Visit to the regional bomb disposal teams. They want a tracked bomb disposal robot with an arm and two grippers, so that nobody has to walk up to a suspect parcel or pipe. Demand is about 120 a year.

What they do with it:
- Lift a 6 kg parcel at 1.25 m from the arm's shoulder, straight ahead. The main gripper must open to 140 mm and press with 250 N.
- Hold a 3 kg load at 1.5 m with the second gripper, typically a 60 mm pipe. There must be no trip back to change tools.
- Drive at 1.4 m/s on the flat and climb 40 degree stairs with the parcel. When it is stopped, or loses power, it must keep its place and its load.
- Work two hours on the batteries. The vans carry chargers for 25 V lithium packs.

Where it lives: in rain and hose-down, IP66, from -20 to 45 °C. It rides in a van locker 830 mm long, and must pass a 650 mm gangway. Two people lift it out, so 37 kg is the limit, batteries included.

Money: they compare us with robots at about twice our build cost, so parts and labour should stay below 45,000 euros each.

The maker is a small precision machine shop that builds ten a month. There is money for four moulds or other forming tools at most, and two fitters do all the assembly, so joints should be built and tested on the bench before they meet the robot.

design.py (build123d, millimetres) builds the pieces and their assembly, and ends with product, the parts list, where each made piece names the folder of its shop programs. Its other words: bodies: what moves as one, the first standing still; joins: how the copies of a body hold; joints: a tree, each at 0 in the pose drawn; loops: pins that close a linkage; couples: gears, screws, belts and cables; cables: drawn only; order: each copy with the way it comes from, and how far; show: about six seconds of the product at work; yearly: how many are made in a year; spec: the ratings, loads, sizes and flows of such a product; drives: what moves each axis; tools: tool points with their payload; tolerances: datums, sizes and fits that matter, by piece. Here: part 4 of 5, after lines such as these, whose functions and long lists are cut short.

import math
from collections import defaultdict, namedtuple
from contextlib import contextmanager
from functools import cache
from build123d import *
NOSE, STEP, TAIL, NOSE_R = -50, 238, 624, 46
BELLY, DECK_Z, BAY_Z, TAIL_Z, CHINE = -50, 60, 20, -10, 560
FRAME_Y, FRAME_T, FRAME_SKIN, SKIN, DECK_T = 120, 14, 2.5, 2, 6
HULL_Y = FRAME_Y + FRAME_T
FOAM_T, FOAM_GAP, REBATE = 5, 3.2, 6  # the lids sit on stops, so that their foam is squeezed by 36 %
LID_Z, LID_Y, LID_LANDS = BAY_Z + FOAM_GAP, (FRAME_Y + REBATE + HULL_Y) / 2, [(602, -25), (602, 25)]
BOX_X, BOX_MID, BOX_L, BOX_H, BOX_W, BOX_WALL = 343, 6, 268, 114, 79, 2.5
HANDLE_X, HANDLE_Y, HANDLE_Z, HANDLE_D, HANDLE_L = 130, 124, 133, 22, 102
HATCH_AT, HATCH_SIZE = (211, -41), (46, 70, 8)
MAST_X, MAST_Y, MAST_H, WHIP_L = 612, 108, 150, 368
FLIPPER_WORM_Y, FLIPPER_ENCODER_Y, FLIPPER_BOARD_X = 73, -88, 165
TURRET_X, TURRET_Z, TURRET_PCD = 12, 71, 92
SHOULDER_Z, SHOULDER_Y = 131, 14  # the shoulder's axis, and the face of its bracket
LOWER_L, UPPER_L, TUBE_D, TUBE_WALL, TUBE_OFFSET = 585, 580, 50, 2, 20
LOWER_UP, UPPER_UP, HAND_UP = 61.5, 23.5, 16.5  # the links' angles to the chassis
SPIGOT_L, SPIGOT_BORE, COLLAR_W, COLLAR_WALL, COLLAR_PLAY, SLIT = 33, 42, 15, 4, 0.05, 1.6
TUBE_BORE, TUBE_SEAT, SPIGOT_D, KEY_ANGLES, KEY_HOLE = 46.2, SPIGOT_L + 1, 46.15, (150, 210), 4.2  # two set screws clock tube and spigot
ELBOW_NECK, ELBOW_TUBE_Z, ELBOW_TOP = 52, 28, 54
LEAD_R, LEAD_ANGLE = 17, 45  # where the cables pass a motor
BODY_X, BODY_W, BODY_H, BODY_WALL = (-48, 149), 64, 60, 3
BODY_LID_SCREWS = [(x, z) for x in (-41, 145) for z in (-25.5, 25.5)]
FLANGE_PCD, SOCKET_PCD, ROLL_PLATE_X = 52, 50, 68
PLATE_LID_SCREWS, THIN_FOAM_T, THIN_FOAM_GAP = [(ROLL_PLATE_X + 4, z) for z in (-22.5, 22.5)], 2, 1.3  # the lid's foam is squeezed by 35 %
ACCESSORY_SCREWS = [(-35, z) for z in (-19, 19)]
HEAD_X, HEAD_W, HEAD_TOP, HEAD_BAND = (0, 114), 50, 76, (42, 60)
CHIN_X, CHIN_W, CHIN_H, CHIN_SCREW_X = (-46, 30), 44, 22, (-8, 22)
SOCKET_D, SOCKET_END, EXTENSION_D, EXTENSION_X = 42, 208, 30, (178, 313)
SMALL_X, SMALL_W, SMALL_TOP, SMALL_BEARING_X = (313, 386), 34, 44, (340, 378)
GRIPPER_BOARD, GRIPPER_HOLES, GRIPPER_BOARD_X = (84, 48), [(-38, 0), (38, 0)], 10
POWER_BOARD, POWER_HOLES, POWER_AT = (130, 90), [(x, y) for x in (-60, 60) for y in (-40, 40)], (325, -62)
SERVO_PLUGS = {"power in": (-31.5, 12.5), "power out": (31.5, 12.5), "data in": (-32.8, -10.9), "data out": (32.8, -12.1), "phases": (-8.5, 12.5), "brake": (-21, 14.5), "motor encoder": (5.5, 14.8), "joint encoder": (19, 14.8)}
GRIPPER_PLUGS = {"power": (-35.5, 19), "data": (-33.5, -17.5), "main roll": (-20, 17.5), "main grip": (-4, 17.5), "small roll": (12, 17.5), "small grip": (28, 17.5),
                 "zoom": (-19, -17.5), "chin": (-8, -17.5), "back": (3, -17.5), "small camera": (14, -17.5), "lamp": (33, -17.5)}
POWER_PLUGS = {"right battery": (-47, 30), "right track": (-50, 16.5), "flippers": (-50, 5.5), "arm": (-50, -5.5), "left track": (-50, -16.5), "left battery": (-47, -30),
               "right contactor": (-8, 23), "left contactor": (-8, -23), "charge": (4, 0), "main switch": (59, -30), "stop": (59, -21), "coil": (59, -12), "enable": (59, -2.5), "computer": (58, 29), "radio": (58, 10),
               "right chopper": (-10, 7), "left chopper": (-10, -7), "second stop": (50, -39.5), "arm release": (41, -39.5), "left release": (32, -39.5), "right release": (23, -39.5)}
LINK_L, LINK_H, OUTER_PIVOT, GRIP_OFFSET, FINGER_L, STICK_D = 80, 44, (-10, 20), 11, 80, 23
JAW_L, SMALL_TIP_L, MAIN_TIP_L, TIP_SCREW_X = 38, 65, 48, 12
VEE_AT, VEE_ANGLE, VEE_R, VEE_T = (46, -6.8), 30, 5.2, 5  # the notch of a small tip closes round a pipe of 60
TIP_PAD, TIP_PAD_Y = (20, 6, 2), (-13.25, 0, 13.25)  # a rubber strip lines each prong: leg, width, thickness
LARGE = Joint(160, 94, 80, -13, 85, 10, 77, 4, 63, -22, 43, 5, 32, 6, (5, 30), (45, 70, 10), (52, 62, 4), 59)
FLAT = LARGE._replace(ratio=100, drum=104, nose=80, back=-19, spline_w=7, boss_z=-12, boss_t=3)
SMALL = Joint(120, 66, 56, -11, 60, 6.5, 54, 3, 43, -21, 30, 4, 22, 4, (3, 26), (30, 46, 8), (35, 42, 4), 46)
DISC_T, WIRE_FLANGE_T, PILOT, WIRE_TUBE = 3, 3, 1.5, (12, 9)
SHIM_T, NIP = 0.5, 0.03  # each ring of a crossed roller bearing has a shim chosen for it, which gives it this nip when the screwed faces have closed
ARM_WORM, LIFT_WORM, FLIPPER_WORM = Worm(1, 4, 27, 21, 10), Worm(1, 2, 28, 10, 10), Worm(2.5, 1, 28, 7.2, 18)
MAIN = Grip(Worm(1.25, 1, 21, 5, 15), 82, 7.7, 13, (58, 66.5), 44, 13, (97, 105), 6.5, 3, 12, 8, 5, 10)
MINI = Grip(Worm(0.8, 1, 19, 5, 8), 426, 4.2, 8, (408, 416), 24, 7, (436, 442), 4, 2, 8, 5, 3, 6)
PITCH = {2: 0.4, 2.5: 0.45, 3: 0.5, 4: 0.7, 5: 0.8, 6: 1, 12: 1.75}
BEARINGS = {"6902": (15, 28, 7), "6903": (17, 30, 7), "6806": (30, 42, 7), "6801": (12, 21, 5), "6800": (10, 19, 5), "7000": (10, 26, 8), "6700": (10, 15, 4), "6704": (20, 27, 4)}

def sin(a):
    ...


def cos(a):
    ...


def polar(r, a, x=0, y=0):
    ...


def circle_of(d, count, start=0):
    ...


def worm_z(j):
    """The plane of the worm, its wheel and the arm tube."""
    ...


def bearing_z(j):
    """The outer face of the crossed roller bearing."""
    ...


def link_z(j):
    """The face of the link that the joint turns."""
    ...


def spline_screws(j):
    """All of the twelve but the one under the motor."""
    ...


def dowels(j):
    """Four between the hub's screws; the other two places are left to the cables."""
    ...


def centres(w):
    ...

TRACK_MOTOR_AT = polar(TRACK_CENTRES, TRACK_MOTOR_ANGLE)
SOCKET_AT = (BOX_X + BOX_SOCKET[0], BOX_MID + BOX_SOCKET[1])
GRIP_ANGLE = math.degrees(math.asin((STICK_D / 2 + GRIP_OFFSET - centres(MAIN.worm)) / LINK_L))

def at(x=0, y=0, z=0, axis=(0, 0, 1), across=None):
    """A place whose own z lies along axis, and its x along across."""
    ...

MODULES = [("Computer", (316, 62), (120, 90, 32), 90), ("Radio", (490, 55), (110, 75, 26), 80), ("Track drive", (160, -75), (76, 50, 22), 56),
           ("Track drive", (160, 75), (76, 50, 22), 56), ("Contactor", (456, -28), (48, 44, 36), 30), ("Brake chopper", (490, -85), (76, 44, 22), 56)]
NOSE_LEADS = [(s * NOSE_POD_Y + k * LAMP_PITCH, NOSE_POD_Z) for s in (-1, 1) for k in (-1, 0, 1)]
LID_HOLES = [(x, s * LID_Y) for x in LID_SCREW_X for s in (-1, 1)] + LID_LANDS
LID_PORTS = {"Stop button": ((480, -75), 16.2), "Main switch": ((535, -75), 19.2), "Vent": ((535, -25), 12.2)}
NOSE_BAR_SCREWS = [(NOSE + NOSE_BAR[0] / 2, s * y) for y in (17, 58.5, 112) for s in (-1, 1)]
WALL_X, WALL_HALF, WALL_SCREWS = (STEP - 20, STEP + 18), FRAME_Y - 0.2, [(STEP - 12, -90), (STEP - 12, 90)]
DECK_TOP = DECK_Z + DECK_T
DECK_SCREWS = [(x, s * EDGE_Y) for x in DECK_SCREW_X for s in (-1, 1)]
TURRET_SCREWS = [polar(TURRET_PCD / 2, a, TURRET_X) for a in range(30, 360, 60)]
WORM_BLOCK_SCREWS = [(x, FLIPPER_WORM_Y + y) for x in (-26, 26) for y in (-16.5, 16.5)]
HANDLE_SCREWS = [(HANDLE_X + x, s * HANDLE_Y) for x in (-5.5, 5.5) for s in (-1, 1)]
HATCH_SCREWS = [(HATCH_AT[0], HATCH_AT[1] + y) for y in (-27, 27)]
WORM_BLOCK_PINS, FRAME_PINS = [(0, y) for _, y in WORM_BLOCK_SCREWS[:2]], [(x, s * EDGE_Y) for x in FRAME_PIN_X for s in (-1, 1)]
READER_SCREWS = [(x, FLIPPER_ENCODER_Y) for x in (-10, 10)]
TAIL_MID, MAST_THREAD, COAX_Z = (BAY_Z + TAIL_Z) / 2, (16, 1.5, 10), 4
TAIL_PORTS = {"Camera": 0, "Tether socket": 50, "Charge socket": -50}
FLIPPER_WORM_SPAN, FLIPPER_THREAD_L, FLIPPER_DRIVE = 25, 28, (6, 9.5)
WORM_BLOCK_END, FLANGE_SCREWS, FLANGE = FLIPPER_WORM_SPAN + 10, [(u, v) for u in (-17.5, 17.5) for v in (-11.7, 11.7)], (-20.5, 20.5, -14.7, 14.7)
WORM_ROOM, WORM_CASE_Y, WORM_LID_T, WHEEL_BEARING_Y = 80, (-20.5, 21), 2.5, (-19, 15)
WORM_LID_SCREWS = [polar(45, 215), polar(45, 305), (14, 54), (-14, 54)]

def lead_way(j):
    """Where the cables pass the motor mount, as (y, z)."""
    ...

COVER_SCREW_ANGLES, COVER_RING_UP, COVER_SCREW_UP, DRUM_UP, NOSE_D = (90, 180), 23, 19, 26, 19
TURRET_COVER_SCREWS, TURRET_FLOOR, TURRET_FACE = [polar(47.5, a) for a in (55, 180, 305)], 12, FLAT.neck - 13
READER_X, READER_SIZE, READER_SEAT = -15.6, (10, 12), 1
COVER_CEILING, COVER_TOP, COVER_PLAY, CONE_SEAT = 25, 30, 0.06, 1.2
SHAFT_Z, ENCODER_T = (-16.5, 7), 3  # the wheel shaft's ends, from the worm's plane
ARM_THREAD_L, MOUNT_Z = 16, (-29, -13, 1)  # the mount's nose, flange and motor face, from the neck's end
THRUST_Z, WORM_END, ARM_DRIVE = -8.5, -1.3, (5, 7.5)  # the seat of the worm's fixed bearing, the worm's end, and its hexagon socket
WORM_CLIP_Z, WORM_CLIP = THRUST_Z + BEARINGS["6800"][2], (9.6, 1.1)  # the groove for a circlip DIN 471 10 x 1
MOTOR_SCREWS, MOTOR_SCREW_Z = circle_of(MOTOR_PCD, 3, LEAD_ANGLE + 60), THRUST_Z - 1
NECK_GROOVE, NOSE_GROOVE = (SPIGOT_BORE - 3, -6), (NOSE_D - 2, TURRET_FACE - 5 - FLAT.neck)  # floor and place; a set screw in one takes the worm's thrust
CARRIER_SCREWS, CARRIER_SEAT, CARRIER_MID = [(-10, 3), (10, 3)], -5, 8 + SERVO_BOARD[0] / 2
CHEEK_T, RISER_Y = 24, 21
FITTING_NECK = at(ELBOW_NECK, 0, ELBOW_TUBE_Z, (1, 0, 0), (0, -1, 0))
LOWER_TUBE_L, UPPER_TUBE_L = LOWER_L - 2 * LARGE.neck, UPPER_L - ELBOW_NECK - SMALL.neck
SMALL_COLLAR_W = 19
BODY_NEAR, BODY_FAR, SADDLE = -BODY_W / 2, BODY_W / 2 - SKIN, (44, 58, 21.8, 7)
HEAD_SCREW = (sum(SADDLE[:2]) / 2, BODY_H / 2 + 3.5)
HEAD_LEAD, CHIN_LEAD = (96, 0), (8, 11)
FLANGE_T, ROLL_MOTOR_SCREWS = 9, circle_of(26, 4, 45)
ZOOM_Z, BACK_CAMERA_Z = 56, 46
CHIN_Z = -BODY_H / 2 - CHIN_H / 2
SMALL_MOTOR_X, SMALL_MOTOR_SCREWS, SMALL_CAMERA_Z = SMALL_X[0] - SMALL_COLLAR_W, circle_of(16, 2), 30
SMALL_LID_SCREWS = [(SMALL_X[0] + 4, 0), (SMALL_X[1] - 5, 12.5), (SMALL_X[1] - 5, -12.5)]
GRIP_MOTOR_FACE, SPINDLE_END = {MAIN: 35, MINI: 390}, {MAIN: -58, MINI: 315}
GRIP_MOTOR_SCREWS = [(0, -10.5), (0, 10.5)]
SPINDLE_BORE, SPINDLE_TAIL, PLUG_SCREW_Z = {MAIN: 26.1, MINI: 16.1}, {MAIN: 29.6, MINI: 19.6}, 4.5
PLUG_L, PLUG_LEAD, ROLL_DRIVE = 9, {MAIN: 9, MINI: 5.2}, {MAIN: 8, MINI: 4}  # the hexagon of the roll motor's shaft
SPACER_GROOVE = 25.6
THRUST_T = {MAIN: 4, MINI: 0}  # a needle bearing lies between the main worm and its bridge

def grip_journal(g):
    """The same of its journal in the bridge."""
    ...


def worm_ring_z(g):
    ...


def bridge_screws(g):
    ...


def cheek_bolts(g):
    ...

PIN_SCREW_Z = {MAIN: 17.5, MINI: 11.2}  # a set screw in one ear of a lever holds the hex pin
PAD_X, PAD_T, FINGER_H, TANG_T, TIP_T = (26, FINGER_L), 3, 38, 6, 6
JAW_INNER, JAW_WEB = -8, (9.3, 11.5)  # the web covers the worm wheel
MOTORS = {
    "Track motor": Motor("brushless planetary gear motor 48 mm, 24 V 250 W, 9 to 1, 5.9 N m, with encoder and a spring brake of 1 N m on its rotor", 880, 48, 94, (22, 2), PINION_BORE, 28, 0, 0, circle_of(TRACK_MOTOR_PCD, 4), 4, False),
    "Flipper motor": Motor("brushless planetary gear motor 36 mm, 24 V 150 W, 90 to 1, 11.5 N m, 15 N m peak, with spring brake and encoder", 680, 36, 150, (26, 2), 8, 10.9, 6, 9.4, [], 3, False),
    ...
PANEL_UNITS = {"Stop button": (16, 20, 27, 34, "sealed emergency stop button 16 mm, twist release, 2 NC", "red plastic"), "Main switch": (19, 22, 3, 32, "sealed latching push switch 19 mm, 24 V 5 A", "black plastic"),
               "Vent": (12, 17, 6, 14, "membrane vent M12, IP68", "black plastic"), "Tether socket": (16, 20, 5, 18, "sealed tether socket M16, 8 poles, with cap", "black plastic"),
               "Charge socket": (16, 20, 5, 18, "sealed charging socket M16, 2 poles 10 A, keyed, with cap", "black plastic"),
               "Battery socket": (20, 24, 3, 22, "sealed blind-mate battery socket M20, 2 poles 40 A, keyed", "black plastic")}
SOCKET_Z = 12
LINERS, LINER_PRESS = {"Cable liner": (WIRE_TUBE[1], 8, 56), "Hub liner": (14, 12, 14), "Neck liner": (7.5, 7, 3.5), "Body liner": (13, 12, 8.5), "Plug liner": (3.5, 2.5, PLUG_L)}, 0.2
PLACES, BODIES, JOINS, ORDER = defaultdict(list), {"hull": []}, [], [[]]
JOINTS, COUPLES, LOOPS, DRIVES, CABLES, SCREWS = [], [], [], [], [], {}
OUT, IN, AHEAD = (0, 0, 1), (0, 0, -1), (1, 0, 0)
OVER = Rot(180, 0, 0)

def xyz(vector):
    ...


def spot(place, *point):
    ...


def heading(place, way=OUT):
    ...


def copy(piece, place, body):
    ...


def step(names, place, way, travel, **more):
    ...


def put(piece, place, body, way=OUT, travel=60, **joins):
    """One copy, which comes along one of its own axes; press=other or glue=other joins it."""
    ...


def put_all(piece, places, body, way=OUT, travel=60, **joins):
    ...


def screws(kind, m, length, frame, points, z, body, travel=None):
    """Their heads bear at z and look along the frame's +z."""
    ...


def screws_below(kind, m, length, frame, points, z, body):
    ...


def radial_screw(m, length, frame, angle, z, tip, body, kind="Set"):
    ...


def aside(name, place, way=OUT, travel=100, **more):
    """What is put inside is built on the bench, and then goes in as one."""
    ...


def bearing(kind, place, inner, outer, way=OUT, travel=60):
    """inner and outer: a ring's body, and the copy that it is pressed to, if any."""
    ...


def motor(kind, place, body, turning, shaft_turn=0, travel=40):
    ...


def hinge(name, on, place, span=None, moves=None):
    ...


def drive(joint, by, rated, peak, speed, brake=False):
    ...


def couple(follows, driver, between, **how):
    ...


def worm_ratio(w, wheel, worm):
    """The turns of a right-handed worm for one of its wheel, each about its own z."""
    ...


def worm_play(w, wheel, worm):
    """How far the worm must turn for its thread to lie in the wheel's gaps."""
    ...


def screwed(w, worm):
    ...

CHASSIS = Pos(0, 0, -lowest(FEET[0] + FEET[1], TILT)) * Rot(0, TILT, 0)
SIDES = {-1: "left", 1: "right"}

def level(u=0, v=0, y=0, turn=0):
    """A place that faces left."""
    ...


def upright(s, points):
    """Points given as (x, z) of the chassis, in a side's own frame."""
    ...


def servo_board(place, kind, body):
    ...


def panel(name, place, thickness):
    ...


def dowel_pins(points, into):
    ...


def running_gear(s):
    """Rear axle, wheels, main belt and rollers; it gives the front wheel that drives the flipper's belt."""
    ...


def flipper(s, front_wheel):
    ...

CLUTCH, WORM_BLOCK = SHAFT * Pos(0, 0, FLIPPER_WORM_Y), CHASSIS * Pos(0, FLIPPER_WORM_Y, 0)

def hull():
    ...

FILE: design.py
def bay_lid():
    with aside("bay lid", CHASSIS, OUT, 70):
        lid = put("Bay lid", CHASSIS, "hull")
        put("Bay gasket", CHASSIS * Pos(0, 0, LID_Z - (FOAM_T + FOAM_GAP) / 2), "hull", IN, 20, glue=lid)
        for name, (place, _) in LID_PORTS.items():
            panel(name, CHASSIS * Pos(*place, LID_Z + SKIN), SKIN)
    screws("Button", 3, 8, CHASSIS, LID_HOLES, LID_Z + SKIN, "hull")


POWER_BOARD_AT = CHASSIS * Pos(*POWER_AT, BELLY - SKIN + 10)
FLIPPER_BOARD_AT = CHASSIS * Pos(FLIPPER_BOARD_X, 0, BELLY - SKIN + 16) * Rot(0, 0, 180)


def flipper_drive():
    """The gearbox is built and greased on the bench, and slides on over the cross shaft's keys."""
    axis, lid = WORM_BLOCK * at(0, 0, centres(FLIPPER_WORM), AHEAD), WORM_BLOCK * at(axis=(0, 1, 0))
    turn, end = worm_play(FLIPPER_WORM, CLUTCH, axis), axis * Pos(0, 0, WORM_BLOCK_END)
    with aside("flipper drive", CLUTCH, OUT, 260):
        dowel_pins(WORM_BLOCK_PINS, put("Worm block", WORM_BLOCK, "hull"))
        bearing("Bearing 7000", axis * Pos(0, 0, -FLIPPER_WORM_SPAN - BEARINGS["7000"][2]), ("flipper worm", None), ("hull", None), OUT, 80)
        with aside("slip clutch", CLUTCH, OUT, 60):
            hub = put("Slip clutch", CLUTCH, "flippers")
            put("Flipper worm wheel", CLUTCH, "flippers")
            put("Slip clutch nut", CLUTCH * Pos(0, 0, FLIPPER_WORM.face / 2), "flippers")
            for y, way in zip(WHEEL_BEARING_Y, (IN, OUT)):
                bearing("Bearing 6806", CLUTCH * Pos(0, 0, y), ("flippers", hub), ("hull", None), way)
        put("Worm lid", WORM_BLOCK, "hull", (0, 1, 0), 20)
        screws("Countersunk", 3, 8, lid, upright(1, WORM_LID_SCREWS), WORM_CASE_Y[1] + WORM_LID_T, "hull")
        with aside("flipper worm", axis, OUT, 80, **screwed(FLIPPER_WORM, axis)):
            worm = put("Flipper worm", axis * Rot(0, 0, turn), "flipper worm")
            bearing("Bearing 7000", axis * Pos(0, 0, FLIPPER_WORM_SPAN), ("flipper worm", worm), ("hull", None))
        put("Motor shim", end * Pos(0, 0, -SHIM_T), "hull", OUT, 20)
        by = motor("Flipper motor", end, "hull", "flipper worm", turn)
        screws("Cap", 3, 10, end, FLANGE_SCREWS, 4, "hull")
    hinge("flippers", "hull", CLUTCH, (-180, 180))
    hinge("flipper worm", "hull", axis)
    couple("flipper worm", "flippers", [worm, "Flipper worm wheel-1"], ratio=worm_ratio(FLIPPER_WORM, CLUTCH, axis))
    # 28 to 1, at 41 % with a friction of 0.17 in grease. The full payload ahead asks 110 N m, and the clutch slips at 165: the flanks then bear 540 and 660 MPa.
    drive("flippers", by, 120, 155, 20, True)


# ---------------------------------------------------------------- arm
def along(angle):
    return (cos(angle), 0, sin(angle))


TURRET = CHASSIS * at(TURRET_X, 0, TURRET_Z + link_z(FLAT), IN)
BRACKET = CHASSIS * Pos(TURRET_X, 0, TURRET_Z)
SHOULDER = level(TURRET_X, SHOULDER_Z, SHOULDER_Y + link_z(LARGE), LOWER_UP)
ELBOW = SHOULDER * Pos(LOWER_L, 0, 2 * worm_z(LARGE)) * Rot(0, 180, 0)
FITTING = ELBOW * Pos(0, 0, link_z(LARGE)) * Rot(0, 180, 0) * Rot(0, 0, 180 - UPPER_UP - LOWER_UP)
WRIST = FITTING * Pos(UPPER_L, -TUBE_OFFSET, ELBOW_TUBE_Z - worm_z(SMALL)) * Rot(0, 0, 180)
HAND = WRIST * Pos(0, 0, link_z(SMALL) + BODY_NEAR) * Rot(0, 0, UPPER_UP + HAND_UP) * Rot(-90, 0, 0)
MAIN_GRIPPER = HAND * Rot(0, 0, 180)

# A joint of the arm: its sizes, the name of its pieces, frame, motor, the housing's body, the body on its hub, the turn of its hub, range, ratings, worm stage
# Shoulder and elbow: 0.16 N m x 14 x 160 at 52 % gives 186 N m. The shoulder's rating is the reducer's at 540 rpm, 87 x (2000 / 540)^(1/3);
# with the full payload at full reach, 170 N m, it lasts 5,000 hours.
ArmJoint = namedtuple("ArmJoint", "j size frame motor housing link hub_turn span rated peak speed worm")
ARM = {"turret": ArmJoint(FLAT, "Turret", TURRET, "Short motor", "hull", "turret", 0, (-180, 180), 40, 110, 30, ARM_WORM),
       "shoulder": ArmJoint(LARGE, "Large", SHOULDER, "Arm motor", "lower arm", "turret", -LOWER_UP, (-60, 135), 134, 229, 20, LIFT_WORM),
       "elbow": ArmJoint(LARGE, "Large", ELBOW, "Arm motor", "lower arm", "upper arm", UPPER_UP + LOWER_UP - 180, (-85, 255), 126, 229, 24, LIFT_WORM),
       "wrist": ArmJoint(SMALL, "Wrist", WRIST, "Short motor", "upper arm", "hand", UPPER_UP + HAND_UP, (-180, 180), 24, 54, 40, ARM_WORM)}
SPLINE_SCREW_L, HUB_SCREW_L = {FLAT: 14, LARGE: 16, SMALL: 12}, {FLAT: 35, LARGE: 40, SMALL: 30}
BOARDS, FLEXSPLINES, WIRE_TUBES = {"flippers": FLIPPER_BOARD_AT}, {}, {}


def neck_of(name):
    """The frame of a joint's motor, from the end of the neck."""
    a = ARM[name]
    return a.frame * at(a.j.neck, -TUBE_OFFSET, worm_z(a.j), AHEAD, (0, 1, 0))


def joint_core(name, housing):
    """Seal, bearing, hub, reducer and wire tube go into the housing."""
    j, size, frame, _, body, link, turn = ARM[name][:7]
    out, big = frame * Rot(0, 0, turn), "Wrist" if j is SMALL else "Large"
    bearing(f"{big} bearing", frame * Pos(0, 0, bearing_z(j)), (link, None), (body, None), OUT, 90)
    put(f"{big} seal", frame * Pos(0, 0, bearing_z(j)) * OVER, body, OUT, 20, press=housing)  # it stops on the bearing
    put(f"{big} shim", frame * Pos(0, 0, j.boss_z - DISC_T), body, OUT, 90)
    put(f"{size} sleeve", frame, body, OUT, 90)
    with aside(f"{name} hub", out, IN, 40):
        hub = put(f"{big} hub", out * Pos(0, 0, link_z(j)), link)
        put(f"{big} hub shim", out * Pos(0, 0, bearing_z(j) - SHIM_T), link, OUT, 20)
        put_all(f"{big} dowel", [out * Pos(x, y, j.boss_z + j.boss_t - 0.3 - j.dowel[1]) for x, y in dowels(j)], link, press=hub)
        put("Hub liner", out * Pos(0, 0, link_z(j) - PILOT), link, IN, 20, press=hub)
    put(f"{big} clamp disc", out * Pos(0, 0, j.boss_z - DISC_T), link, OUT, 90)
    FLEXSPLINES[name] = put(f"{size} flexspline", out, link, OUT, 90)
    put(f"{size} circular spline", frame, body)
    screws("Cap", j.screw, SPLINE_SCREW_L[j], frame, spline_screws(j), j.spline_w, body)
    WIRE_TUBES[name] = put(f"{size} wire tube", out, link, OUT, 90)
    if j is not FLAT:
        put("Neck liner", frame * at(j.neck + MOUNT_Z[1] - LINERS["Neck liner"][2], *lead_way(j), AHEAD), body, OUT, 55, press=housing)


def joint_drive(name):
    """The hub is screwed to its link; then come worm wheel, encoder, motor and cover."""
    j, size, frame, kind, body, link, turn, span, rated, peak, speed, w = ARM[name]
    wheel_body, worm_body, neck, middle = f"{name} wheel", f"{name} worm", neck_of(name), frame * Pos(0, 0, worm_z(j))
    screws("Low cap" if j is FLAT else "Cap", j.boss_screw, HUB_SCREW_L[j], frame * Rot(0, 0, turn), circle_of(j.boss_pcd, 6), j.boss_z + j.boss_t + WIRE_FLANGE_T, link)
    worm_at = neck * Pos(0, 0, -j.neck)
    ratio = worm_ratio(w, middle, worm_at)
    wheel_at = middle * Rot(0, 0, -worm_play(w, middle, worm_at) / ratio)
    with aside(wheel_body, middle):
        wheel = put("Lift wheel shaft" if w is LIFT_WORM else "Wheel shaft", wheel_at, wheel_body)
        for z, way in ((SHAFT_Z[0], IN), (SHAFT_Z[1] - BEARINGS["6801"][2], OUT)):
            bearing("Bearing 6801", middle * Pos(0, 0, z), (link, WIRE_TUBES[name]), (wheel_body, wheel), way)
        cam = put(f"{size} wave generator", frame, wheel_body, IN, glue=wheel)
    put("Encoder ring", middle * Pos(0, 0, SHAFT_Z[1]), link, glue=WIRE_TUBES[name])
    put("Cable liner", middle * Pos(0, 0, SHAFT_Z[1] + ENCODER_T + 0.5 - LINERS["Cable liner"][2]), link, press=WIRE_TUBES[name])
    with aside(f"{name} motor", neck, OUT, 90, **screwed(w, worm_at)):
        put("Motor mount", neck, body)
        with aside(worm_body, neck, OUT, 90):
            worm = put({SMALL: "Short worm", FLAT: "Long worm", LARGE: "Lift worm"}[j], worm_at, worm_body)
            bearing("Bearing 6700", neck * Pos(0, 0, MOUNT_Z[0]), (worm_body, worm), (body, None))
            put("Worm spacer", neck, worm_body)
            bearing("Bearing 6800", neck * Pos(0, 0, THRUST_Z), (worm_body, worm), (body, None))
            put("Worm circlip", neck * Pos(0, 0, WORM_CLIP_Z), worm_body, OUT, 15)
        put("Bearing cap", neck, body)
        by = motor(kind, neck * Pos(0, 0, MOUNT_Z[2]), body, worm_body)
        screws_below("Cap", 3, 16, neck, MOTOR_SCREWS, MOTOR_SCREW_Z, body)
        BOARDS[name] = servo_board(neck * Pos(0, 0, MOUNT_Z[2]), kind, body)
    head = middle * Pos(READER_X, 0, SHAFT_Z[1] + 0.5)
    if j is FLAT:
        radial_screw(3, 12, neck, 180, NOSE_GROOVE[1], NOSE_GROOVE[0] / 2, body)
        lid = put("Turret cover", middle * Pos(0, 0, TURRET_FLOOR), body)
        screws("Button", 3, 8, middle, TURRET_COVER_SCREWS, TURRET_FLOOR + SKIN, body)
        put("Flat encoder head", head, body, glue=lid)
        put("Turret grommet", middle * Pos(3, 0, TURRET_FLOOR + SKIN + 1.5) * OVER, body, IN, 20, press=lid)
    else:
        radial_screw(3, 6, neck, 180, NECK_GROOVE[1], NECK_GROOVE[0] / 2, body)
        with aside(f"{name} cover", middle):
            lid = put("Shoulder cover" if name == "shoulder" else f"{size} cover", middle, body)
            put(f"{size} O-ring", middle * Pos(0, 0, COVER_RING_UP), body, IN, 20)
            put("Encoder head", head, body, IN, glue=lid)
        for angle in COVER_SCREW_ANGLES:
            radial_screw(3, 4 if j is SMALL else 5, middle, angle, COVER_SCREW_UP, (j.spline - COVER_PLAY) / 2 - CONE_SEAT + 3 / 8, body, "Cone")
    on, moves = (link, body) if name == "shoulder" else (body, link)
    hinge(name, on, frame, span, moves)
    if name == "shoulder":
        JOINTS[-1]["after"] = {"turret": -8}  # it folds down between the masts
    hinge(wheel_body, body, middle)
    hinge(worm_body, body, worm_at)
    couple(wheel_body, name, [cam, FLEXSPLINES[name]], ratio=j.ratio if name == "shoulder" else -j.ratio, unit=True)
    couple(worm_body, wheel_body, [worm, wheel], ratio=ratio)
    drive(name, by, rated, peak, speed, True)


def arm_tube(piece, start, length, body):
    """A tube with its two collars slides on a spigot; start: its near end, with x toward the lugs."""
    with aside(piece.lower(), start, OUT, 220):
        tube = put(piece, start, body)
        for z, way in ((COLLAR_W / 2, IN), (length - COLLAR_W / 2, OUT)):
            place = start * Pos(0, 0, z) * (OVER if heading(start, (0, 1, 0))[1] < 0 else Pos())
            put("Collar", place, body, (0, 0, way[2] * heading(start, (0, 1, 0))[1]), 30, clamp=tube)
            screws("Cap", 4, 16, place * at(axis=(0, -1, 0)), [(TUBE_D / 2 + COLLAR_WALL + 4, 0)], 8, body)
    key_tube(start, COLLAR_W / 2, body)


def key_tube(start, z, body):
    for angle in KEY_ANGLES:
        radial_screw(4, 8, start, angle, z, TUBE_D / 2 + COLLAR_WALL - 8.1, body)


def deck_and_turret():
    with aside("deck", CHASSIS, OUT, 120):
        put("Deck", CHASSIS, "hull")
        put("Hatch O-ring", CHASSIS * Pos(*HATCH_AT, DECK_TOP + 0.6), "hull")
        put("Hatch", CHASSIS * Pos(*HATCH_AT, DECK_TOP), "hull")
        screws("Countersunk", 3, 12, CHASSIS, HATCH_SCREWS, DECK_TOP + HATCH_SIZE[2], "hull")
        for s in SIDES:
            put("Handle post", CHASSIS * Pos(HANDLE_X, s * HANDLE_Y, DECK_TOP), "hull")
        screws_below("Countersunk", 4, 16, CHASSIS, HANDLE_SCREWS, DECK_Z, "hull")
        with aside("turret", TURRET):
            joint_core("turret", put("Turret housing", TURRET, "hull"))
        screws("Countersunk", 4, 16, CHASSIS, TURRET_SCREWS, DECK_TOP, "hull")
        with aside("shoulder", BRACKET):  # it is tested on its bracket before the two meet the deck
            put("Turret bracket", BRACKET, "turret")
            with aside("shoulder core", SHOULDER):
                joint_core("shoulder", put("Large drum", SHOULDER, "lower arm"))
            joint_drive("shoulder")
        joint_drive("turret")
        JOINTS.sort(key=lambda joint: joint["name"] != "turret")  # the turret carries the shoulder, so it is listed first
        put("Flipper encoder head", CHASSIS * Pos(0, FLIPPER_ENCODER_Y, DECK_Z), "hull", IN)
        screws("Countersunk", 3, 12, CHASSIS, READER_SCREWS, DECK_TOP, "hull")
        with aside("step wall", CHASSIS, AHEAD, 40):
            wall = put("Step wall", CHASSIS, "hull")
            put_all("Clinch nut", [CHASSIS * Pos(x, y, DECK_Z - SKIN) * OVER for x, y in WALL_SCREWS], "hull", OUT, 20, press=wall)
        screws("Countersunk", 3, 10, CHASSIS, WALL_SCREWS, DECK_TOP, "hull")
    screws("Countersunk", 4, 16, CHASSIS, DECK_SCREWS + WORM_BLOCK_SCREWS, DECK_TOP, "hull", 120)
    screws("Countersunk", 3, 12, CHASSIS, NOSE_BAR_SCREWS, DECK_TOP, "hull")
    for s in SIDES:
        grip = CHASSIS * at(HANDLE_X + 14, s * HANDLE_Y, HANDLE_Z, AHEAD)
        put("Handle grip", grip, "hull")
        screws_below("Cap", 6, 30, grip, [(0, 0)], -16, "hull")


def arm():
    arm_tube("Lower tube", neck_of("shoulder"), LOWER_TUBE_L, "lower arm")
    with aside("elbow", ELBOW, (-1, 0, 0), 220):
        joint_core("elbow", put("Large drum", ELBOW, "lower arm"))
        put("Elbow fitting", FITTING, "upper arm")
        joint_drive("elbow")
    key_tube(neck_of("elbow"), COLLAR_W / 2, "lower arm")
    arm_tube("Upper tube", FITTING * FITTING_NECK, UPPER_TUBE_L, "upper arm")
    with aside("wrist", WRIST, (-1, 0, 0), 200):
        joint_core("wrist", put("Wrist drum", WRIST, "upper arm"))
        body = put("Wrist body", HAND, "hand", (0, 1, 0))
        screws("Cap", 4, 6, HAND * at(axis=(0, -1, 0)), ACCESSORY_SCREWS, -BODY_NEAR, "hand")
        put("Body liner", HAND * at(0, BODY_NEAR + PILOT, 0, (0, 1, 0)), "hand", press=body)
        joint_drive("wrist")
        main_gripper()  # the whole hand is tested on the wrist before it meets the upper tube
        small_gripper()
        hand_covers()
    key_tube(neck_of("wrist"), COLLAR_W / 2, "upper arm")


# ---------------------------------------------------------------- third link
def jaw_pivot(g, frame, s):
    """Each jaw is built on the +y side of its own frame."""
    return frame * (OVER if s < 0 else Pos()) * Pos(g.pivot, centres(g.worm), 0)


def grip_angle(g):
    return GRIP_ANGLE if g is MAIN else 0


def grip_worm_at(g, frame):
    worm = frame * at(g.pivot, 0, 0, AHEAD)
    return worm, worm_play(g.worm, jaw_pivot(g, frame, 1) * Rot(0, 0, grip_angle(g)), worm)


def gripper(g, size, frame, by, span, ratings):
    """Worm, wheels and cheeks on a spindle's nose; it gives the place and body of each jaw."""
    name = size.lower()
    body, bodies, (axis, turn) = f"{name} roll", {1: f"{name} jaws", -1: f"{name} second jaw"}, grip_worm_at(g, frame)
    put(f"{size} thrust bearing", axis * Pos(0, 0, g.nose[1] - g.pivot), body, OUT, 20)
    with aside(f"{name} worm", axis, OUT, 80):
        worm = put(f"{size} worm", axis * Rot(0, 0, turn), f"{name} worm")
        put(f"{size} worm ring", axis * Pos(0, 0, worm_ring_z(g)), f"{name} worm", IN, 30)
    if THRUST_T[g]:
        race = axis * Pos(0, 0, grip_journal(g)[1])
        step([copy("Thrust race", race, f"{name} worm"), copy("Thrust washer", race * Pos(0, 0, THRUST_T[g] - 0.9), body)], race, OUT, 20)
    put(f"{size} bridge", frame, body, AHEAD, 20)
    jaws, wheels = {s: jaw_pivot(g, frame, s) * Rot(0, 0, grip_angle(g)) for s in bodies}, {}
    for s, jaw in jaws.items():
        wheels[s] = put(f"{size} wheel", jaw * Rot(0, 0, 90 - 90 * s), bodies[s], (0, s, 0), 30)
    for face in (frame, frame * OVER):
        put(f"{size} cheek", face * Pos(0, 0, g.inner), body)
    for face in (frame, frame * OVER):
        screws("Button" if g is MAIN else "Knurled", g.screw + 1, 25 if g is MAIN else 16, face, cheek_bolts(g)[1:], g.outer, body)
        screws("Button" if g is MAIN else "Cap", g.screw, 25 if g is MAIN else 16, face, bridge_screws(g)[1:], g.outer, body)
    for s, jaw in jaws.items():
        lever = put("Drive link" if g is MAIN else "Small jaw", jaw, bodies[s], (0, 1, 0), 60)
        put(f"{size} hex pin", jaw, bodies[s])
        radial_screw(3, 4 if g is MAIN else 6, jaw, 90, PIN_SCREW_Z[g], g.hexagon / 2, bodies[s])
        hinge(bodies[s], body, jaw, span if s > 0 else None)
        jaws[s] = (jaw, bodies[s], lever)
    hinge(f"{name} worm", body, axis)
    ratio = worm_ratio(g.worm, jaws[1][0], axis)
    couple(f"{name} worm", bodies[1], [worm, wheels[1]], ratio=ratio)
    couple(bodies[-1], f"{name} worm", [wheels[-1], worm], ratio=1 / ratio)
    drive(bodies[1], by, *ratings)
    return jaws


def tool_tip_on(piece, jaw, root, inner, body):
    place = jaw * at(root, inner, 0, (0, -1, 0))
    with aside(f"{body} tip", place, AHEAD, 80):
        tip = put(piece, place, body)
        if piece == "Small tip":
            put_all("Tip pad", [place * Pos(VEE_AT[0], y, VEE_AT[1]) * Rot(0, VEE_ANGLE, 0) for y in TIP_PAD_Y], body, OUT, 20, glue=tip)
    put("Thumb screw", jaw * at(root + TIP_SCREW_X, inner + TANG_T, 0, (0, 1, 0)), body, OUT, 20)


def plug_spindle(g, size, spindle):
    body = f"{size.lower()} roll"
    plug = put(f"{size} plug", spindle * Pos(0, 0, SPINDLE_END[g]), body, IN)
    put("Plug liner", spindle * Pos(0, PLUG_LEAD[g], SPINDLE_END[g] - 1), body, IN, 20, press=plug)
    screws("Countersunk", 3, 8 if g is MAIN else 6, spindle * at(0, 0, SPINDLE_END[g] + PLUG_SCREW_Z, AHEAD), [(0, 0)], SPINDLE_TAIL[g] / 2, body)


def main_gripper():
    g, spindle, plate = MAIN, MAIN_GRIPPER * at(axis=AHEAD), HAND * at(ROLL_PLATE_X, 0, 0, AHEAD)
    put("Roll plate", plate, "hand", AHEAD)
    for face in (HAND, HAND * OVER):
        screws("Countersunk", 3, 10, face, [(ROLL_PLATE_X + 4, y) for y in (-12, 12)], BODY_H / 2, "hand")
    roll = motor("Main roll motor", plate * Pos(0, 0, 8), "hand", "main roll", 0, 110)
    screws_below("Cap", 3, 8, plate, ROLL_MOTOR_SCREWS, 4, "hand")
    seat, flange = -BODY_X[0], spindle * Pos(0, 0, -BODY_X[0])
    put("Wrist shim", spindle * Pos(0, 0, seat - SMALL.bearing[2] - SHIM_T), "hand")
    with aside("main spindle", spindle, OUT, 130):
        tube = put("Main spindle", spindle, "main roll")
        by = motor("Main grip motor", spindle * Pos(0, 0, GRIP_MOTOR_FACE[g]) * OVER, "main roll", "main worm", -grip_worm_at(g, MAIN_GRIPPER)[1], 110)
        screws("Cap", 2.5, 20, spindle, GRIP_MOTOR_SCREWS, GRIP_MOTOR_FACE[g] + 16, "main roll")
        with aside("front flange", spindle, IN, 130):
            ring_copy = put("Front flange", flange, "hand")
            put("Wrist seal", flange * Pos(0, 0, FLANGE_T - SMALL.seal[2]), "hand", press=ring_copy)
        bearing("Wrist bearing", spindle * Pos(0, 0, seat - SMALL.bearing[2]), ("main roll", tube), ("hand", None), IN, 120)
        put("Spindle circlip", spindle * Pos(0, 0, seat - SMALL.bearing[2] - 1.5), "main roll", IN, 120)
        plug_spindle(g, "Main", spindle)
    screws("Cap", 3, 12, flange, circle_of(FLANGE_PCD, 4, 45), FLANGE_T - 3, "hand")
    hinge("main roll", "hand", spindle, (-180, 180))
    drive("main roll", roll, 8, 12, 60)
    for s, (jaw, link, lever) in gripper(g, "Main", MAIN_GRIPPER, by, (-8.2, 63), (48, 54, 12)).items():
        square = jaw * Rot(0, 0, -GRIP_ANGLE)
        bar, knuckle = square * Pos(*OUTER_PIVOT, 0) * Rot(0, 0, GRIP_ANGLE), jaw * Pos(LINK_L, 0, 0) * Rot(0, 0, -GRIP_ANGLE)
        bar_body, finger_body = f"{SIDES[-s]} outer link", f"{SIDES[-s]} finger"
        put("Outer link", bar, bar_body, (0, 1, 0), 30)
        put("Short pin", bar * Pos(0, 0, -g.outer), "main roll", press=f"Main cheek-{1 if s > 0 else 2}")
        with aside(finger_body, knuckle, AHEAD, 60):
            finger = put("Finger", knuckle, finger_body)
            put("Finger pad", knuckle * at(0, PAD_T - GRIP_OFFSET, 0, (0, -1, 0)), finger_body, glue=finger)
            tool_tip_on("Main tip", knuckle, FINGER_L, TIP_T - GRIP_OFFSET, finger_body)
        put("Long pin", knuckle * Pos(0, 0, -LINK_H / 2), link, press=lever)
        put("Short pin", knuckle * Pos(*OUTER_PIVOT, -g.outer), finger_body, press=finger)
        hinge(bar_body, "main roll", bar)
        hinge(finger_body, link, knuckle)
        LOOPS.append({"between": [bar_body, finger_body], "at": spot(knuckle, *OUTER_PIVOT, 0), "axis": heading(knuckle)})


def small_gripper():
    g, spindle, socket_at = MINI, HAND * at(axis=AHEAD), HAND * at(BODY_X[1], 0, 0, AHEAD)
    socket = put("Tube socket", socket_at, "hand")
    screws("Cap", 3, 10, socket_at, circle_of(SOCKET_PCD, 4, 45), 4, "hand")
    tube = put("Extension tube", spindle * Pos(0, 0, EXTENSION_X[0]), "hand", glue=socket)
    ring_at = HAND * at(SMALL_X[0] - SMALL_COLLAR_W / 2, 0, 0, (-1, 0, 0), OUT)
    put("Small collar", ring_at, "hand", IN, clamp=tube)
    screws("Cap", 3, 12, ring_at * at(axis=(0, -1, 0)), [(EXTENSION_D / 2 + COLLAR_WALL + 3, 0)], 6, "hand")
    with aside("small housing", spindle):
        housing = put("Small housing", HAND, "hand")
        face = spindle * Pos(0, 0, SMALL_MOTOR_X)
        roll = motor("Small roll motor", face * OVER, "hand", "small roll")
        screws("Cap", 2, 6, face, SMALL_MOTOR_SCREWS, 3, "hand")
        put("Camera", HAND * at(SMALL_X[1] + 1, 0, SMALL_CAMERA_Z, AHEAD), "hand", glue=housing)
        put("Small lid", HAND * Pos(0, 0, SMALL_TOP), "hand")
        screws("Button", 3, 6, HAND, SMALL_LID_SCREWS, SMALL_TOP + SKIN, "hand")
    JOINS.append([housing, tube, "glue"])
    back, front = SMALL_BEARING_X
    with aside("small spindle", spindle):
        shaft = put("Small spindle", spindle, "small roll")
        by = motor("Small grip motor", spindle * Pos(0, 0, GRIP_MOTOR_FACE[g]) * OVER, "small roll", "small worm", -grip_worm_at(g, HAND)[1], 90)
        JOINS.append([by[0], shaft, "glue"])
        put("Small seal", spindle * Pos(0, 0, front + BEARINGS["6704"][2]), "hand", IN, 90, press=housing)
        bearing("Bearing 6704", spindle * Pos(0, 0, front), ("small roll", shaft), ("hand", None), IN, 90)
        put("Bearing spacer", spindle * Pos(0, 0, back + BEARINGS["6704"][2]), "hand", IN, 90)
        bearing("Bearing 6704", spindle * Pos(0, 0, back), ("small roll", shaft), ("hand", None), IN)
        put("Small circlip", spindle * Pos(0, 0, back - 1.2), "small roll", IN)
        plug_spindle(g, "Small", spindle)
    radial_screw(3, 4, spindle, -90, (back + front) / 2 + 2, SPACER_GROOVE / 2, "hand")
    hinge("small roll", "hand", spindle, (-180, 180))
    drive("small roll", roll, 2, 3.4, 60)
    for jaw, body, _ in gripper(g, "Small", HAND, by, (-3, 35), (9, 10, 12)).values():
        tool_tip_on("Small tip", jaw, JAW_L, JAW_INNER + TIP_T, body)


BODY_LID = HAND * at(0, BODY_W / 2, 0, (0, -1, 0))
GRIPPER_BOARD_AT = BODY_LID * Pos(GRIPPER_BOARD_X, 0, 6)

def hand_covers():
    put("Head grommet", HAND * Pos(*HEAD_LEAD, BODY_H / 2 + 1.5) * OVER, "hand", IN, 20, press="Wrist body-1")
    put("Small grommet", HAND * Pos(*CHIN_LEAD, -BODY_H / 2 - 1.5), "hand", IN, 20, press="Wrist body-1")
    with aside("camera head", HAND):
        head = put("Camera head", HAND, "hand")
        put("Zoom camera", HAND * at(HEAD_X[0] - 1, 0, ZOOM_Z, (-1, 0, 0)), "hand", OUT, 70, glue=head)
        put("Back camera", HAND * at(HEAD_X[1], 0, BACK_CAMERA_Z, AHEAD), "hand", glue=head)
    for s in SIDES:
        screws("Button", 3, 10, HAND * at(HEAD_SCREW[0], 0, HEAD_SCREW[1], (0, s, 0)), [(0, 0)], HEAD_W / 2, "hand")
    with aside("chin", HAND, IN):
        chin = put("Chin", HAND, "hand")
        for piece, y in (("Camera", 9), ("Lamp", -10)):
            put(piece, HAND * at(CHIN_X[0] - 1, y, CHIN_Z, (-1, 0, 0)), "hand", glue=chin)
    screws_below("Cap", 3, 12, HAND, [(x, 0) for x in CHIN_SCREW_X], -BODY_H / 2 - 9, "hand")
    with aside("body lid", BODY_LID, IN):
        lid = put("Body lid", BODY_LID, "hand")
        put_all("Short standoff", [BODY_LID * Pos(GRIPPER_BOARD_X + x, y, 0) for x, y in GRIPPER_HOLES], "hand", IN, 20, press=lid)
        put("Body gasket", BODY_LID * Pos(0, 0, SKIN - (THIN_FOAM_T - THIN_FOAM_GAP) / 2), "hand", OUT, 20, glue=lid)
        put("Gripper board", GRIPPER_BOARD_AT, "hand")
        screws("Button", 3, 5, GRIPPER_BOARD_AT, GRIPPER_HOLES, 1.6, "hand")
    screws_below("Button", 3, 6, BODY_LID, BODY_LID_SCREWS + PLATE_LID_SCREWS, 0, "hand")


def antennas_and_charge():
    for s in SIDES:
        foot = CHASSIS * Pos(MAST_X, s * MAST_Y, BAY_Z)
        put("Mast", foot, "hull")
        put("Whip", foot * Pos(0, 0, MAST_H), "hull")
    with aside("dummy charge", MAIN_GRIPPER, OUT, 90):
        last = {}  # the sticks are taped together
        for k, colour in enumerate(("Yellow", "Red") * 2):
            last = {"glue": put(f"{colour} stick", MAIN_GRIPPER * Pos(STICK_X + k * STICK_D, 0, 0), "main roll", AHEAD, **last)}


STICK_X = 204
hull()
deck_and_turret()
bay_lid()
for s in SIDES:
    flipper(s, running_gear(s))
arm()
antennas_and_charge()

# ---------------------------------------------------------------- cables; none is shown
def run(frame, body, *corners):
    return [(body, Vector(*spot(frame, *corner))) for corner in corners]


def inside(*corners):
    return run(CHASSIS, "hull", *corners)


def plug(board, body, place, rise=17):
    """Out of a plug that stands on a board."""
    return run(board, body, (*place, 5), (*place, rise))


def cable(d, *runs, finish="black rubber"):
    """It runs from corner to corner, and rounds each with a radius of three diameters."""
    corners = [corner for each in runs for corner in each]
    legs = [b - a for (_, a), (_, b) in zip(corners, corners[1:])]
    wanted = [0, *(3.3 * d * math.tan(math.radians(a.get_angle(b)) / 2) + 0.5 for a, b in zip(legs, legs[1:])), 0]
    through = []
    for k, leg in enumerate(legs):
        way, share = leg.normalized(), min(1, leg.length / (wanted[k] + wanted[k + 1]))
        through.append([corners[k][0], xyz(corners[k][1] + way * wanted[k] * share), xyz(way)])
        if leg.length - wanted[k] - wanted[k + 1] > 1:
            through.append([corners[k + 1][0], xyz(corners[k + 1][1] - way * wanted[k + 1]), xyz(way)])
    through[-1:] += [] if math.dist(through[-1][1], xyz(corners[-1][1])) < 1 else [[corners[-1][0], xyz(corners[-1][1]), xyz(way)]]
    CABLES.append({"d": d, "finish": finish, "through": through})


def power_plug(name, rise, by=(0, 0)):
    return plug(POWER_BOARD_AT, "hull", [a + b for a, b in zip(POWER_PLUGS[name], by)], rise)


def servo_plug(joint, name, rise=17, pin=0):
    x, y = SERVO_PLUGS[name]
    return plug(BOARDS[joint], ARM[joint].housing if joint in ARM else "hull", (x + pin, y), rise)


def socket(name, end, aside_by=0, lead=20, which=0):
    """Out of the front (-1) or back (+1) socket of a unit on the belly."""
    _, (x, y), (length, _, _), _ = [row for row in MODULES if row[0] == name][which]
    return inside(*((x + end * (length / 2 + out), y + aside_by, BELLY + SOCKET_Z) for out in (-4, lead)))


def past_motor(joint, across, up):
    """From inside a drum through its neck, and along its motor."""
    a = ARM[joint]
    (y, z), beside = lead_way(a.j), polar(18.6, LEAD_ANGLE - 3.3 * across, -TUBE_OFFSET, worm_z(a.j)) if not up else polar(20, LEAD_ANGLE, -TUBE_OFFSET, worm_z(a.j))
    return run(a.frame, a.housing, (a.j.cup / 2 + 2, y + across, z + up), (a.j.neck - 12, y + across, z + up), (a.j.neck - 1, *beside), (a.j.neck + MOTORS[a.motor].length - 2, *beside))


def through_joint(joint, across):
    """Out of the wire tube, over the worm wheel and past the motor."""
    a = ARM[joint]
    return run(a.frame, a.housing, (0, across, worm_z(a.j)), (0, across, worm_z(a.j) + 22)) + past_motor(joint, across, 0)


def slack(frame, body, start, end, angle, turns):
    """Loose turns in an arm tube: the lead pulls out past the tube's mouth, to be plugged there."""
    return run(frame, body, *((y, z, x) for x, y, z in coil((start, 16), (end, 16), angle, round(8 * turns) + 1)))


def arm_trunk(kind, d, across, finish, pin=0):
    """From board to board up the arm. Its crimped contacts are drawn through the joints, and then clicked into their plugs."""
    into, onward, z, lane = kind + " in", kind + " out", SHOULDER_Z - TURRET_Z, 1.3 * across
    on = lambda joint, name, rise=17: servo_plug(joint, name, rise, pin)
    cable(d, on("turret", onward, 22), inside((130, across, -5), (TURRET_X + 18, across, -5), (TURRET_X, across, 12), (TURRET_X, across, 30)),
          run(BRACKET, "turret", (across, 0, -15), (across, 0, 5), (across, RISER_Y, 9), (across, RISER_Y, z), (across, 0, z)), through_joint("shoulder", across), on("shoulder", into)[::-1], finish=finish)
    cable(d, on("shoulder", onward), slack(neck_of("shoulder"), "lower arm", 203 + lane, 264 + lane, 90, 3.5), on("elbow", onward)[::-1], finish=finish)
    cable(d, on("elbow", into), through_joint("elbow", across)[::-1], run(FITTING, "upper arm", (0, across, -10), (0, across, ELBOW_TUBE_Z + 4), (150, across, ELBOW_TUBE_Z + 4)),
          slack(FITTING * FITTING_NECK, "upper arm", 170 + lane, 270 + lane, 270, 3), on("wrist", onward)[::-1], finish=finish)
    up = math.copysign(21, GRIPPER_PLUGS[kind][1])
    cable(d, on("wrist", into), through_joint("wrist", across)[::-1], run(HAND, "hand", (across, -45, 0), (across, -18.5, 0), (across - 4, -18.5, up)), hand_plug(kind, 30, pin)[::-1], finish=finish)


def hand_plug(name, rise=13, pin=0):
    x, y = GRIPPER_PLUGS[name]
    return plug(GRIPPER_BOARD_AT, "hand", (x + pin, y), rise)


WIRE_D, PIN_PITCH = 1.9, 3.96  # one PTFE wire of 1.3 mm2, for 200 C, in a JST VH contact of 10 A
MOTOR_LEADS = [("brake", 1.6, 4.2, 0), ("motor encoder", 1.8, -4.2, 0), *(("phases", WIRE_D, 2.1 * k, PIN_PITCH * k) for k in (-1, 0, 1))]


def servo_leads():
    back, z = WORM_BLOCK_END + MOTORS["Flipper motor"].length, centres(FLIPPER_WORM)
    for name, d, y, pin in MOTOR_LEADS:
        cable(d, inside((back, FLIPPER_WORM_Y + y, z), (back + 20, FLIPPER_WORM_Y + y, z), (back + 20, FLIPPER_WORM_Y + y, -4)), servo_plug("flippers", name, 26, pin)[::-1])
        for joint, a in ARM.items():
            cable(d, run(BOARDS[joint], a.housing, (-CARRIER_MID, y, 17), (8 - CARRIER_MID, y, 17)), servo_plug(joint, name, 17, pin)[::-1])
    for joint, a in ARM.items():
        w = worm_z(a.j)
        spare = [(*polar(23.5, angle), w + 18) for angle in range(140, 321, 30)]  # it lets the cover be lifted and laid aside
        way = inside((1, 4, 9.7), (9, 14, 6.5), (20, 47, 6.5), (110, 47, 8)) if a.j is FLAT else run(a.frame, a.housing, (READER_X, 6, w + 18), (READER_X + 3, 15, w + 18), *spare) + past_motor(joint, 0, 2.7)
        cable(1.4, way, servo_plug(joint, "joint encoder")[::-1])


def coil(start, end, angle, count):
    """Loose turns round a roll motor's shaft, from (x, radius) to (x, radius); they open and close as the spindle turns."""
    steps = [[a + (b - a) * k / (count - 1) for a, b in zip(start, end)] for k in range(count)]
    return [(x, *polar(r, angle + 45 * k)) for k, (x, r) in enumerate(steps)]


def hand_leads():
    hand = lambda *corners: run(HAND, "hand", *corners)
    cable(2, hand_plug("main roll"), hand((52, 10, 22), (62, 23, 14), (112, 23, 0), (122, 15.5, 0)))
    cable(1.8, hand_plug("main grip", 16), hand((50, 8, 23), (65.5, 8, 22), *coil((65.5, 21), (65.5, 14), 112.5, 14), (65.5, 13, 9)), run(HAND, "main roll", (65.5, 0, PLUG_LEAD[MAIN]), (45, 0, PLUG_LEAD[MAIN])))
    along_tube = lambda z, y: hand((62, 23, z), (128, 23, z), (138, 17.2, z / 2), (168, 17.2, z / 2), (178, 8, z / 2), (212, y, 12), (SMALL_MOTOR_X + 3, y, 12))
    cable(1.6, hand_plug("small roll"), along_tube(8, 0)[:5], hand((SMALL_MOTOR_X - MOTORS["Small roll motor"].length, 4, 2)))
    cable(1.6, hand_plug("small grip"), along_tube(4, -0.85), hand((303.5, -0.85, 10.5), *coil((304, 7.4), (308, 7.4), 157.5, 13), (308.5, 8.2, PLUG_LEAD[MINI])),
          run(HAND, "small roll", (309, 0, PLUG_LEAD[MINI]), (GRIP_MOTOR_FACE[MINI] - MOTORS["Small grip motor"].length, 0, PLUG_LEAD[MINI])))
    cable(1.6, hand_plug("small camera"), along_tube(0, 0.85), hand((SMALL_X[0] + 15, 0, 11.8), (SMALL_X[0] + 15, 0, SMALL_CAMERA_Z), (SMALL_X[1] - 19, 0, SMALL_CAMERA_Z)))
    down = lambda y: hand((HEAD_LEAD[0] - 1, y, 38), (HEAD_LEAD[0] - 1, y, 20.5), (84, 24 + y, 15), (60, 24 + y, 10), (54, 14 + y, -22))
    cable(2, hand((54, 0, ZOOM_Z), (82, 0, ZOOM_Z), (82, -2, 42)), down(-2), hand_plug("zoom")[::-1])
    cable(2, hand((HEAD_X[1] - 18, 0, BACK_CAMERA_Z), (87, 3, BACK_CAMERA_Z)), down(2), hand_plug("back")[::-1])
    x, y = CHIN_LEAD
    cable(2, hand((-27, 9, CHIN_Z), (x - 1, y, CHIN_Z), (x - 1, y, -19)), hand_plug("chin")[::-1])
    cable(1.6, hand((-27, -10, CHIN_Z), (-20, -10, CHIN_Z), (-20, 12, CHIN_Z - 5), (x + 1.2, y, CHIN_Z - 5), (x + 1.2, y, -20)), hand_plug("lamp")[::-1])


POLES = {1: "red rubber", -1: "black rubber"}


def hull_leads():
    (x, z), socket_back = SOCKET_AT, HULL_Y + BOX_WALL - PANEL_UNITS["Battery socket"][3]
    for which, (s, name) in enumerate(SIDES.items()):
        for k, finish in POLES.items():  # 4 and 2.5 mm2
            lane = z + 1.9 * k
            cable(3.6, inside((x, s * socket_back, lane), (x, s * 98, lane)), power_plug(f"{name} battery", 36 + 1.9 * k, (3.6 * k, 0))[::-1], finish=finish)
            cable(3, power_plug(f"{name} chopper", 26 + 1.6 * k, (2.5 * k, 0)), inside((410, -85 + 5 * s + 1.6 * k, -20)), socket("Brake chopper", -1, 5 * s + 1.6 * k, 20)[::-1], finish=finish)
            cable(4, power_plug(f"{name} contactor", 34, (0, 3.6 * k)), inside((385, -42 + 5 * s + 2.2 * k, -14)), socket("Contactor", -1, 4.6 * s + 2.2 * k, 20)[::-1], finish="red rubber")  # 6 mm2, there and back
            past_computer = [(250 + 1.6 * k, 0, -26)] if s > 0 else []
            cable(3, power_plug(f"{name} track", 22 + 1.6 * k, (2.5 * k, 0)), inside(*past_computer, (245, s * 78 + 1.6 * k, -30)), socket("Track drive", 1, 3 * s + 1.6 * k, 20, which)[::-1], finish=finish)
        cable(2, power_plug(f"{name} release", 42 + s), inside((250, s * 68, -12)), socket("Track drive", 1, -8 * s, 14, which)[::-1])
        cable(2.6, socket("Computer", -1, 5 + 2 * s, 16), socket("Track drive", 1, -5 * s, 34, which)[::-1])
        cable(6, socket("Track drive", -1, 0, 18, which), inside((110, s * 30, TRACK_MOTOR_AT[1]), (TRACK_MOTOR_AT[0] + 24, s * 25, TRACK_MOTOR_AT[1])))
        cable(2, socket("Track drive", -1, -6 * s, 16, which), inside((108, s * 10, TRACK_MOTOR_AT[1]), (TRACK_MOTOR_AT[0] + 24, s * 10, TRACK_MOTOR_AT[1])))  # the brake
        cable(2.8, socket("Radio", 1, 4 * s, 12), inside((566, s * MAST_Y, COAX_Z), (MAST_X, s * MAST_Y, COAX_Z), (MAST_X, s * MAST_Y, BAY_Z + MAST_H - 10)))
    for k, (y, z) in enumerate(NOSE_LEADS):
        lane = -78 + 2.5 * k
        beside = FLIPPER_WORM_Y + WORM_CASE_Y[0] - 2 - 2.5 * (k % 3)  # the right pod's leads go down beside the worm case
        cross = [(-39, y, z), (-39.5, min(y, beside), z - 9 - 2.5 * (k % 3)), (-39, beside, 1 - k), (-36, lane, 1 - k)] if y > 0 else [(-37.5, y, z), (-37.5, y, 30)]
        cable(2, inside((NOSE - SKIN - 2, y, z), *cross, (-18, lane, 16), (205, lane, 12), (226 + 2.5 * k, 20, -8)), socket("Computer", -1, -8 + k, 26 - 2.5 * k)[::-1])
    cable(2, inside((TAIL - 19, 0, TAIL_MID), (560, 0, TAIL_MID), (420, 30, -6)), socket("Computer", 1, -5)[::-1])
    cable(3, inside((TAIL - 18, TAIL_PORTS["Tether socket"], TAIL_MID), (430, 50, -4)), socket("Computer", 1, 7, 16)[::-1])
    cable(3, socket("Computer", 1, 2, 12), socket("Radio", -1, 4, 12)[::-1])
    cable(3, power_plug("computer", 18), socket("Computer", 1, -2, 12)[::-1], finish="red rubber")
    cable(3, power_plug("radio", 52), inside((415, 20, 0)), socket("Radio", -1, -4, 14)[::-1], finish="red rubber")
    cable(1.6, power_plug("enable", 20), inside((397, -50, -20)), socket("Computer", 1, -8, 8)[::-1])
    cable(2, power_plug("coil", 16), inside((410, -57, -30), (494, -57, -34)), socket("Contactor", 1, 0, 14)[::-1])
    cable(4.5, inside((TAIL - 18, TAIL_PORTS["Charge socket"], TAIL_MID), (420, -50, TAIL_MID)), power_plug("charge", 45)[::-1], finish="red rubber")
    for name, lead, by in (("Stop button", "stop", 2), ("Stop button", "second stop", -2), ("Main switch", "main switch", 0)):
        (x, y), depth = LID_PORTS[name][0], PANEL_UNITS[name][3]
        cable(2.4, power_plug(lead, 19), inside((x - 30, y - 12 + by, -22), (x, y + by, -22), (x, y + by, LID_Z + SKIN - depth)))
    cable(1.4, power_plug("arm release", 46), inside((236, -20, -8)), servo_plug("flippers", "data in", 24)[::-1])
    for k, finish in POLES.items():
        pin = -k * PIN_PITCH / 2
        cable(WIRE_D, power_plug("arm", 45, (2.5 * k, 0)), inside((200, k, 2)), servo_plug("turret", "power in", 22, pin)[::-1], finish=finish)
        cable(WIRE_D, power_plug("flippers", 40, (2.5 * k, 0)), servo_plug("flippers", "power in", 30, pin)[::-1], finish=finish)
    cable(2.6, socket("Computer", -1, 0, 12), inside((226, 30, -14)), servo_plug("flippers", "data in", 22)[::-1])
    cable(1.4, inside((5, FLIPPER_ENCODER_Y, 24), (40, FLIPPER_ENCODER_Y, 24), (110, -50, 20)), servo_plug("flippers", "joint encoder", 26)[::-1])
    cable(2.6, servo_plug("flippers", "data out", 22), servo_plug("turret", "data in", 22)[::-1])


hull_leads()
servo_leads()
arm_trunk("power", WIRE_D, -2.35, POLES[1], -PIN_PITCH / 2)
arm_trunk("power", WIRE_D, -0.4, POLES[-1], PIN_PITCH / 2)
arm_trunk("data", 2.6, 1.95, "black rubber")
hand_leads()

# ---------------------------------------------------------------- what each piece is
AL, AL_SHEET, AL_HARD, STEEL = "aluminium 6061-T6", "aluminium 5052-H32", "aluminium 7075-T6", "alloy steel 42CrMo4"
BLACK, GREY, SLATE, OLIVE = "#202124 anodised", "#333336 anodised", "#272d36 anodised", "#45463a anodised"
MADE = [
    (AL, BLACK, "Left frame, Right frame, Tail bar, Hatch, Mast, Handle post, Handle grip, Nose pod, Battery box, Roller rail, Flipper plate, Turret bracket, Large drum, Wrist drum, Elbow fitting, Large cover, "
                "Chin, Front flange, Small collar, Main cheek, Small cheek, Main bridge, Jack block"),
    (AL_HARD, BLACK, "Drive link, Outer link, Finger, Main tip, Small tip, Small jaw, Main spindle, Small spindle"),
    (AL, GREY, "Deck, Lower tube, Upper tube, Wrist cover, Camera head, Tube socket"),
    (AL, SLATE, "Wrist body, Extension tube, Small housing"),
    (AL, OLIVE, "Collar"),
    (AL, "#32332c anodised", "Shoulder cover"),
    (AL, "aluminium", "Tip wheel, Idler sleeve, Wheel spacer, End washer, Turret housing, Large sleeve, Turret sleeve, Wrist sleeve, Motor mount, Roll plate, Main plug, Small plug, Bearing spacer, Bearing retainer, "
                      "Left gear case, Right gear case, Bearing cap, Nose bar, Belly rib"),
    (AL_HARD, "#55565a hard anodised", "Drive hub, Large hub, Wrist hub, Roller axle"),  # seal lips and rollers run on them
    (AL_HARD, "aluminium", "Worm block, Worm lid, Worm spacer, Rear axle, Tip axle, Large clamp disc, Wrist clamp disc, Large wire tube, Turret wire tube, Wrist wire tube"),
    (AL_SHEET, BLACK, "Belly pan, Step wall, Bay lid, Battery lid"),
    (AL_SHEET, SLATE, "Body lid, Small lid"),
    (AL_SHEET, "aluminium", "Bright plate, Turret cover"),
    (STEEL, "steel", "Track gear, Track pinion, Flipper worm, Long worm, Lift worm, Short worm, Cross shaft"),
    (STEEL, "#202124 paint", "Flipper cap"),
    ("stainless steel 304", "stainless steel", "Motor shim"),
    ("stainless steel 420", "stainless steel", "Main worm, Small worm, Main hex pin, Small hex pin"),
    ("phosphor bronze", "bronze", "Small bridge"),
    ("acetal (POM)", "#1d1e20 plastic", "Side pod, Flipper frame"),
    ("acetal (POM)", "#2c2c2e plastic", "Roller, Return roller"),
    ("PP-GF30", "#151516 plastic", "Wheel"),  # it takes up no water, and 45 K move 24 of its grooves by 0.4, within their play
    ("rubber", "#2e2d2f rubber", "Main belt, Flipper belt, Finger pad, Tip pad"),
    ("foam", "black rubber", "Battery gasket, Bay gasket, Body gasket"),
    ("PA6-GF30", "black plastic", "Board carrier"),  # it sits on a motor's brake, which runs hot
    ("FR4", "green", "Servo board, Gripper board, Power board"),
]


def thread(male, d, start, end, at=(0, 0), pitch=None):
    return {"male": male, "d": d, "pitch": pitch or PITCH[d], "from": [*xyz(at), start], "to": [*xyz(at), end]}


def unit(name, material, finish, grams, *threads, **more):
    return {"bought": name, "material": material, "finish": finish, "grams": grams, **({"threads": list(threads)} if threads else {}), **more}


PIECES = {name: {"folder": name.lower().replace(" ", "_"), "material": material, "finish": finish} for material, finish, names in MADE for name in names.split(", ")}
PIECES["Shoulder cover"]["folder"] = "large_cover"
PIECES["Mast"]["threads"] = [thread(True, MAST_THREAD[0], -3, -MAST_THREAD[2], pitch=MAST_THREAD[1])]
PIECES["Tail bar"]["threads"] = [thread(False, MAST_THREAD[0], BAY_Z, BAY_Z - 12, (MAST_X, s * MAST_Y), MAST_THREAD[1]) for s in SIDES]
STANDARD = {"Cap": "ISO4762 M", "Button": "ISO7380 M", "Countersunk": "ISO10642 M", "Hexagon": "ISO4017 M", "Set": "ISO4026 M", "Tapping": "TAPPING "}
# Machine screws are black-coated class 10.9, set in a thread locker that also seals their holes; ball bearings have two rubber seals
PIECES |= {name: {"bought": f"{STANDARD[kind]}{m}x{length}", "finish": "blackened steel"} for name, (kind, m, length) in SCREWS.items() if kind in STANDARD}
SPECIAL = {"Low cap": ("low head cap screw DIN 7984", "steel", "blackened steel", 1.2), "Cone": ("cone point set screw ISO 4027", "steel", "blackened steel", 0), "Knurled": ("knurled head screw, head 10 x 7, stainless,", "stainless steel 304", "stainless steel", 4)}
for name, (kind, m, length) in SCREWS.items():
    if kind in SPECIAL:
        sold_as, material, finish, head_grams = SPECIAL[kind]
        PIECES[name] = unit(f"{sold_as} M{m} x {length}", material, finish, round(head_grams + 0.0055 * m**2 * length, 1), thread(True, m, 0, -length))
for part, share in (("inner", 0.3), ("outer", 0.7)):
    PIECES |= {f"Bearing {size} {part} ring": {"bought": f"BEARING {size}"} for size in ("6902", "6903", "6801", "6800")}
    for size, sold_as, grams in (("Bearing 6700", "thin ball bearing 6700, 10 x 15 x 4", 2), ("Bearing 6704", "thin ball bearing 6704, 20 x 27 x 4", 6), ("Bearing 7000", "angular contact ball bearing 7000, 10 x 26 x 8", 19),
                                 ("Bearing 6806", "thin ball bearing 6806-2RS, 30 x 42 x 7, 3.65 kN static", 24), ("Large bearing", "crossed roller bearing 45 x 70 x 10, 8.6 kN", 150), ("Wrist bearing", "crossed roller bearing 30 x 46 x 8, 4.3 kN", 50)):
        PIECES[f"{size} {part} ring"] = unit(sold_as, "bearing steel", "ground steel", round(grams * share, 1))
